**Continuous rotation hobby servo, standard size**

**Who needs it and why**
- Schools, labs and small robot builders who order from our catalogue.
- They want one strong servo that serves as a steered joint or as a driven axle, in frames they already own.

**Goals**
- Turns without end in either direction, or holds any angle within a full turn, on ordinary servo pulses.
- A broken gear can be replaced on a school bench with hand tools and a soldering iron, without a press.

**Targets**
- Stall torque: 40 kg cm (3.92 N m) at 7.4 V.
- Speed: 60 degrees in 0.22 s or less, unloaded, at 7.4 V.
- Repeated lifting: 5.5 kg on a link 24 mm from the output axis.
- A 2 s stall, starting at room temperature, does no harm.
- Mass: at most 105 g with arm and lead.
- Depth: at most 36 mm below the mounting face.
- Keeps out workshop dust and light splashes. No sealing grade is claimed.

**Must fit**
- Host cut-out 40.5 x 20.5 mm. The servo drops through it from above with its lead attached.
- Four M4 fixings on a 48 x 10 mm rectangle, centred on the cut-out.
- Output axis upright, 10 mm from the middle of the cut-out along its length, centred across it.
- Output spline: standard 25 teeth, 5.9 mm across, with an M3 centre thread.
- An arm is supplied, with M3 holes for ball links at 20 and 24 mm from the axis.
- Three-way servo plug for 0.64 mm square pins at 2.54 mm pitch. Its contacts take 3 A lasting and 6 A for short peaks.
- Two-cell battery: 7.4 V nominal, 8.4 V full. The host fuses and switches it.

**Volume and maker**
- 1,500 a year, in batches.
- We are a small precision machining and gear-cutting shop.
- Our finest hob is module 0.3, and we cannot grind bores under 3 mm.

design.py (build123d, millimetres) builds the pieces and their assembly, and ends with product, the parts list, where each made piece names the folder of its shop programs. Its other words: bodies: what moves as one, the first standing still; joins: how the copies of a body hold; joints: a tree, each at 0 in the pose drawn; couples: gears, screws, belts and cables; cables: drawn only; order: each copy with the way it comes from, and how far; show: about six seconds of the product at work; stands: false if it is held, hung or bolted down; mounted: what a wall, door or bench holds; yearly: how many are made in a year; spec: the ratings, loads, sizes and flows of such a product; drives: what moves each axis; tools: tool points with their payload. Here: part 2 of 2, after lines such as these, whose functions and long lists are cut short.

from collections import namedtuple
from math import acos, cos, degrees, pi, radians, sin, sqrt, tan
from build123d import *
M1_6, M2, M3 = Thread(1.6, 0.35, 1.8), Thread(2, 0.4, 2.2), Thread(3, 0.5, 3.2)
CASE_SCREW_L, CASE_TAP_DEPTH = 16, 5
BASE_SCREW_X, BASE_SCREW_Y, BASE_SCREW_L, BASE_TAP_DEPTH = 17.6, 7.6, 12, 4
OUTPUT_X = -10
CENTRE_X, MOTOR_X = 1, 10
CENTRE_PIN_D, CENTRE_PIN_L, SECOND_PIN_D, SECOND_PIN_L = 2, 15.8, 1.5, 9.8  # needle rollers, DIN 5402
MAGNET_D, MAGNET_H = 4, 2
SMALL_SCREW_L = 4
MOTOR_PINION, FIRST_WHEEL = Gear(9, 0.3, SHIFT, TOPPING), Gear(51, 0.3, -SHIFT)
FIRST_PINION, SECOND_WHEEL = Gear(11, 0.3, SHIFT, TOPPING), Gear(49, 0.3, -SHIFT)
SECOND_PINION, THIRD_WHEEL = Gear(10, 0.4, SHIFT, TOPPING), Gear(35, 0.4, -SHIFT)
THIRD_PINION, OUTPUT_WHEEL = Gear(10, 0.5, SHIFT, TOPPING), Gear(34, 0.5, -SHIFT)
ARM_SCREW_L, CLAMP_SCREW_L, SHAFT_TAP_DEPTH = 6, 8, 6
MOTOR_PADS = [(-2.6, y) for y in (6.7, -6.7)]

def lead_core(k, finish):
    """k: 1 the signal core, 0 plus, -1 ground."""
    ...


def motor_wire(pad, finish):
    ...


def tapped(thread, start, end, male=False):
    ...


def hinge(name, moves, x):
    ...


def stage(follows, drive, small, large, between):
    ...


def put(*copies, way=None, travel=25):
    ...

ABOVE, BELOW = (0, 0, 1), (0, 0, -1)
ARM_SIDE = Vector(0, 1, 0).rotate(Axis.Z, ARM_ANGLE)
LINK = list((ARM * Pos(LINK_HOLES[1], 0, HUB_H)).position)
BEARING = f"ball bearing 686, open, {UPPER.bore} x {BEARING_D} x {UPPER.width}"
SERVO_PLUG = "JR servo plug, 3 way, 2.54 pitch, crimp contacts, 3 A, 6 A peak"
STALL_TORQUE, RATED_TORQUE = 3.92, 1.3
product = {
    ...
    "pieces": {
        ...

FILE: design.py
        "Bearing inner ring": {"bought": BEARING, "material": "bearing steel", "finish": "ground steel", "grams": 0.6},
        "Lower bearing outer ring": {"bought": "BEARING 695", "grams": 1.6},
        "Lower bearing inner ring": {"bought": "BEARING 695", "grams": 0.7},
        "Centre pin": {"bought": f"needle roller {CENTRE_PIN_D} x {CENTRE_PIN_L}, G2, DIN 5402", "material": "hardened bearing steel, 60 HRC", "finish": "ground steel", "grams": 0.39},
        "Second pin": {"bought": f"needle roller {SECOND_PIN_D} x {SECOND_PIN_L}, G2, DIN 5402", "material": "hardened bearing steel, 60 HRC", "finish": "ground steel", "grams": 0.13},
        "Shim": {"bought": "shim washer 2.1 x 2.8 x 0.2, phosphor bronze", "material": "phosphor bronze", "finish": "bronze", "grams": 0.005},
        "Post shim": {"bought": "shim washer 1.6 x 5 x 0.2, phosphor bronze", "material": "phosphor bronze", "finish": "bronze", "grams": 0.03},
        "Shaft shim": {"bought": "shim washer 6.1 x 7 x 0.2, steel", "material": "spring steel", "finish": "steel", "grams": 0.015},
        "Magnet": {"bought": f"disc magnet {MAGNET_D} x {MAGNET_H}, magnetised across its diameter, NdFeB N35SH, 150 C", "material": "NdFeB, nickel plated", "finish": "nickel", "grams": 0.19},
        "Shaft seal": {"bought": "ORING 6x0.8", "material": "rubber NBR"},
        "Seam seal": {"bought": "O-ring 30 x 0.5, NBR 70", "material": "rubber NBR", "finish": "black rubber", "grams": 0.03},
        "Case screw": {"bought": f"ISO4762 M2x{CASE_SCREW_L}", "finish": "blackened steel"},
        "Base screw": {"bought": f"ISO4762 M1.6x{BASE_SCREW_L}", "finish": "blackened steel"},
        "Clamp screw": {"bought": f"ISO4762 M2x{CLAMP_SCREW_L}", "finish": "blackened steel"},
        "Motor screw": {"bought": f"ISO7045 M1.6x{SMALL_SCREW_L}"},
        "Board screw": {"bought": f"ISO7045 M1.6x{SMALL_SCREW_L}"},
        "Arm screw": {"bought": "pan head screw M3 x 6, small head 4.8, cross recess", "material": "steel, nickel plated", "finish": "nickel", "grams": 0.5,
                      "threads": [tapped(M3, (0, 0, 0), (0, 0, -ARM_SCREW_L), male=True)]},
        "Plug": {"bought": SERVO_PLUG, "material": "PA6", "finish": "black plastic", "grams": 0.2},
        "Plug contact": {"bought": SERVO_PLUG, "material": "phosphor bronze", "finish": "gold", "grams": 0.07},
    },
    "bodies": {
        "case": ["Body-1"],
        "output": ["Output gear-1", "Bearing inner ring-1", "Lower bearing inner ring-1", "Shaft shim-1", "Magnet carrier-1", "Magnet-1",
                   "Arm-1", "Arm screw-1", "Clamp screw-1", "Clamp screw-2"],
        "third gear": ["Third wheel-1", "Third pinion-1"],
        "second gear": ["Second wheel-1", "Second pinion-1"],
        "first gear": ["First wheel-1", "First pinion-1"],
        "rotor": ["Motor rotor-1", "Motor pinion-1"],
    },
    # Screws go in with thread locker; teeth, pins, the open bearing and the shaft seal get a synthetic MoS2 gear grease, NLGI 1;
    # thermal paste fills the gaps round the motor's can and to the thermistor. None is listed
    "joins": [
        *[[f"{n} pinion-1", f"{n} wheel-1", "press"] for n in ("First", "Second", "Third")],
        ["Deck bush-1", "Body-1", "press"], ["Second pin-1", "Body-1", "press"], ["Lower bearing outer ring-1", "Body-1", "press"],
        ["Cover bush-1", "Gear cover-1", "press"], ["Second bush-1", "Gear cover-1", "press"], ["Bearing outer ring-1", "Gear cover-1", "press"],
        ["Magnet carrier-1", "Output gear-1", "press"],
        # Retaining compound for the pinion, which its flat drives; epoxy for the magnet; the insulator is self-adhesive.
        ["Motor pinion-1", "Motor rotor-1", "glue"], ["Magnet-1", "Magnet carrier-1", "glue"], ["Insulator-1", "Bottom cover-1", "glue"],
        ["Arm-1", "Output gear-1", "clamp"],
    ],
    "joints": [hinge("output", "output", OUTPUT_X), hinge("third", "third gear", CENTRE_X), hinge("second", "second gear", MOTOR_X),
               hinge("first", "first gear", CENTRE_X), hinge("rotor", "rotor", MOTOR_X)],
    "couples": [
        stage("third", "output", THIRD_PINION, OUTPUT_WHEEL, ["Third pinion-1", "Output gear-1"]),
        stage("second", "third", SECOND_PINION, THIRD_WHEEL, ["Second pinion-1", "Third wheel-1"]),
        stage("first", "second", FIRST_PINION, SECOND_WHEEL, ["First pinion-1", "Second wheel-1"]),
        stage("rotor", "first", MOTOR_PINION, FIRST_WHEEL, ["Motor pinion-1", "First wheel-1"]),
    ],
    # The board limits the motor to 5 A: 22 mN m x 300 x 0.62 (teeth and pins, worn grease) = 4.1 N m at stall; 16000 rpm / 300 = 320 degrees a second without load.
    # Rated torque and payload are a third of stall: 1.6 A and 3.4 W in the winding while lifting, 1 A and 1.3 W while holding.
    "drives": [{"joint": "output", "by": ["Motor-1", "Motor rotor-1"], "rated": RATED_TORQUE, "peak": STALL_TORQUE, "speed": 320, "brake": False}],
    "tools": [{"on": "Arm-1", "at": LINK, "payload_kg": 5.5}],
    # 7.4 V, 5 A at stall: from the host's battery by plug and lead (red, brown; 22 AWG) to the driver board and its MOSFET bridge.
    # Motor: from the bridge by two 24 AWG wires. Command pulses: by the orange core to the controller.
    # 3.3 V, 25 mA: from the board's regulator to the controller, the thermistor and the angle chip, which lies on the board under the magnet.
    # A 10 milliohm shunt feeds the controller's comparator, which ends each pulse at 5 A. From that current and the thermistor beside the can,
    # the firmware (not part of this design) reckons the winding's heat and folds back to 1.6 A at 110 C, after 4 s of stall at most; over 70 C at the can it cuts the bridge.
    # No brake, fan, fuse or stop button: the host fuses and cuts the supply.
    "cables": [
        lead_core(1, "#f7941d plastic"), lead_core(0, "#e02a12 plastic"), lead_core(-1, "#5e3029 plastic"),
        motor_wire(MOTOR_PADS[0], "red plastic"), motor_wire(MOTOR_PADS[1], "blue plastic"),
    ],
    # Lead (with its grommet and plug) and motor wires are soldered to the board on the bench. They hang out of the body's open underside, where the motor's tags
    # stand free for the iron. The grommet slides down into its notch as the bottom cover goes on, so nothing is threaded through the case.
    "order": [
        {"group": "first gear", "steps": [put("First pinion-1"), put("First wheel-1", way=BELOW)]},
        {"group": "second gear", "steps": [put("Second wheel-1"), put("Second pinion-1", way=ABOVE)]},
        {"group": "third gear", "steps": [put("Third pinion-1"), put("Third wheel-1", way=ABOVE)]},
        {"group": "output gear", "steps": [put("Output gear-1"), put("Magnet carrier-1", way=BELOW), put("Magnet-1", way=BELOW)]},
        {"group": "motor", "steps": [put("Motor-1", "Motor rotor-1"), put("Motor pinion-1", way=ABOVE)]},
        {"group": "base", "steps": [put("Bottom cover-1"), put("Insulator-1", way=ABOVE), put("Grommet-1", way=ABOVE)]},
        {"group": "cover", "steps": [put("Gear cover-1"), put("Cover bush-1", "Second bush-1", way=BELOW), put("Shaft seal-1", way=BELOW),
                                     put("Bearing outer ring-1", "Bearing inner ring-1", way=BELOW)]},
        put("Body-1"), put("Deck bush-1", "Second pin-1", way=ABOVE), put("Lower bearing outer ring-1", "Lower bearing inner ring-1", way=ABOVE),
        put("Base gasket-1", way=BELOW), put("Driver board-1", way=BELOW), put("Board screw-1", "Board screw-2", way=BELOW),
        put("@motor", way=BELOW), put("Motor screw-1", "Motor screw-2", way=ABOVE),
        put("@base", way=BELOW), put(*[f"Base screw-{n}" for n in (1, 2, 3, 4)], way=BELOW),
        {"put": ["@first gear"], "path": [[-2.4, 0, 0], [0, 0, 25]]}, put("Centre pin-1", way=ABOVE), put("Shim-1", "Post shim-1", way=ABOVE),
        put("@second gear", way=ABOVE), put("@output gear", way=ABOVE), put("@third gear", way=ABOVE), put("Shaft shim-1", way=ABOVE), put("Seam seal-1", way=ABOVE),
        put("@cover", way=ABOVE), put(*[f"Case screw-{n}" for n in (1, 2, 3, 4)], way=ABOVE, travel=30),
        put("Arm-1", way=ABOVE), put("Arm screw-1", way=ABOVE), put("Clamp screw-1", way=-ARM_SIDE), put("Clamp screw-2", way=ARM_SIDE),
        put("Plug-1", "Plug contact-1", "Plug contact-2", "Plug contact-3", way=(0, -1, 0)),
    ],
    "show": [{"move": {"output": 90}, "seconds": 1}, {"move": {"output": -90}, "seconds": 1.5}, {"move": {"output": 0}, "seconds": 1},
             {"move": {"output": 360}, "seconds": 2.5, "steady": True}],
    "stands": False,
    "mounted": ["Gear cover-1"],
    "spec": {"grams": 91.5, "volts": 7.4, "loads": [{"joint": "output", "newton_metres": STALL_TORQUE}]},
}
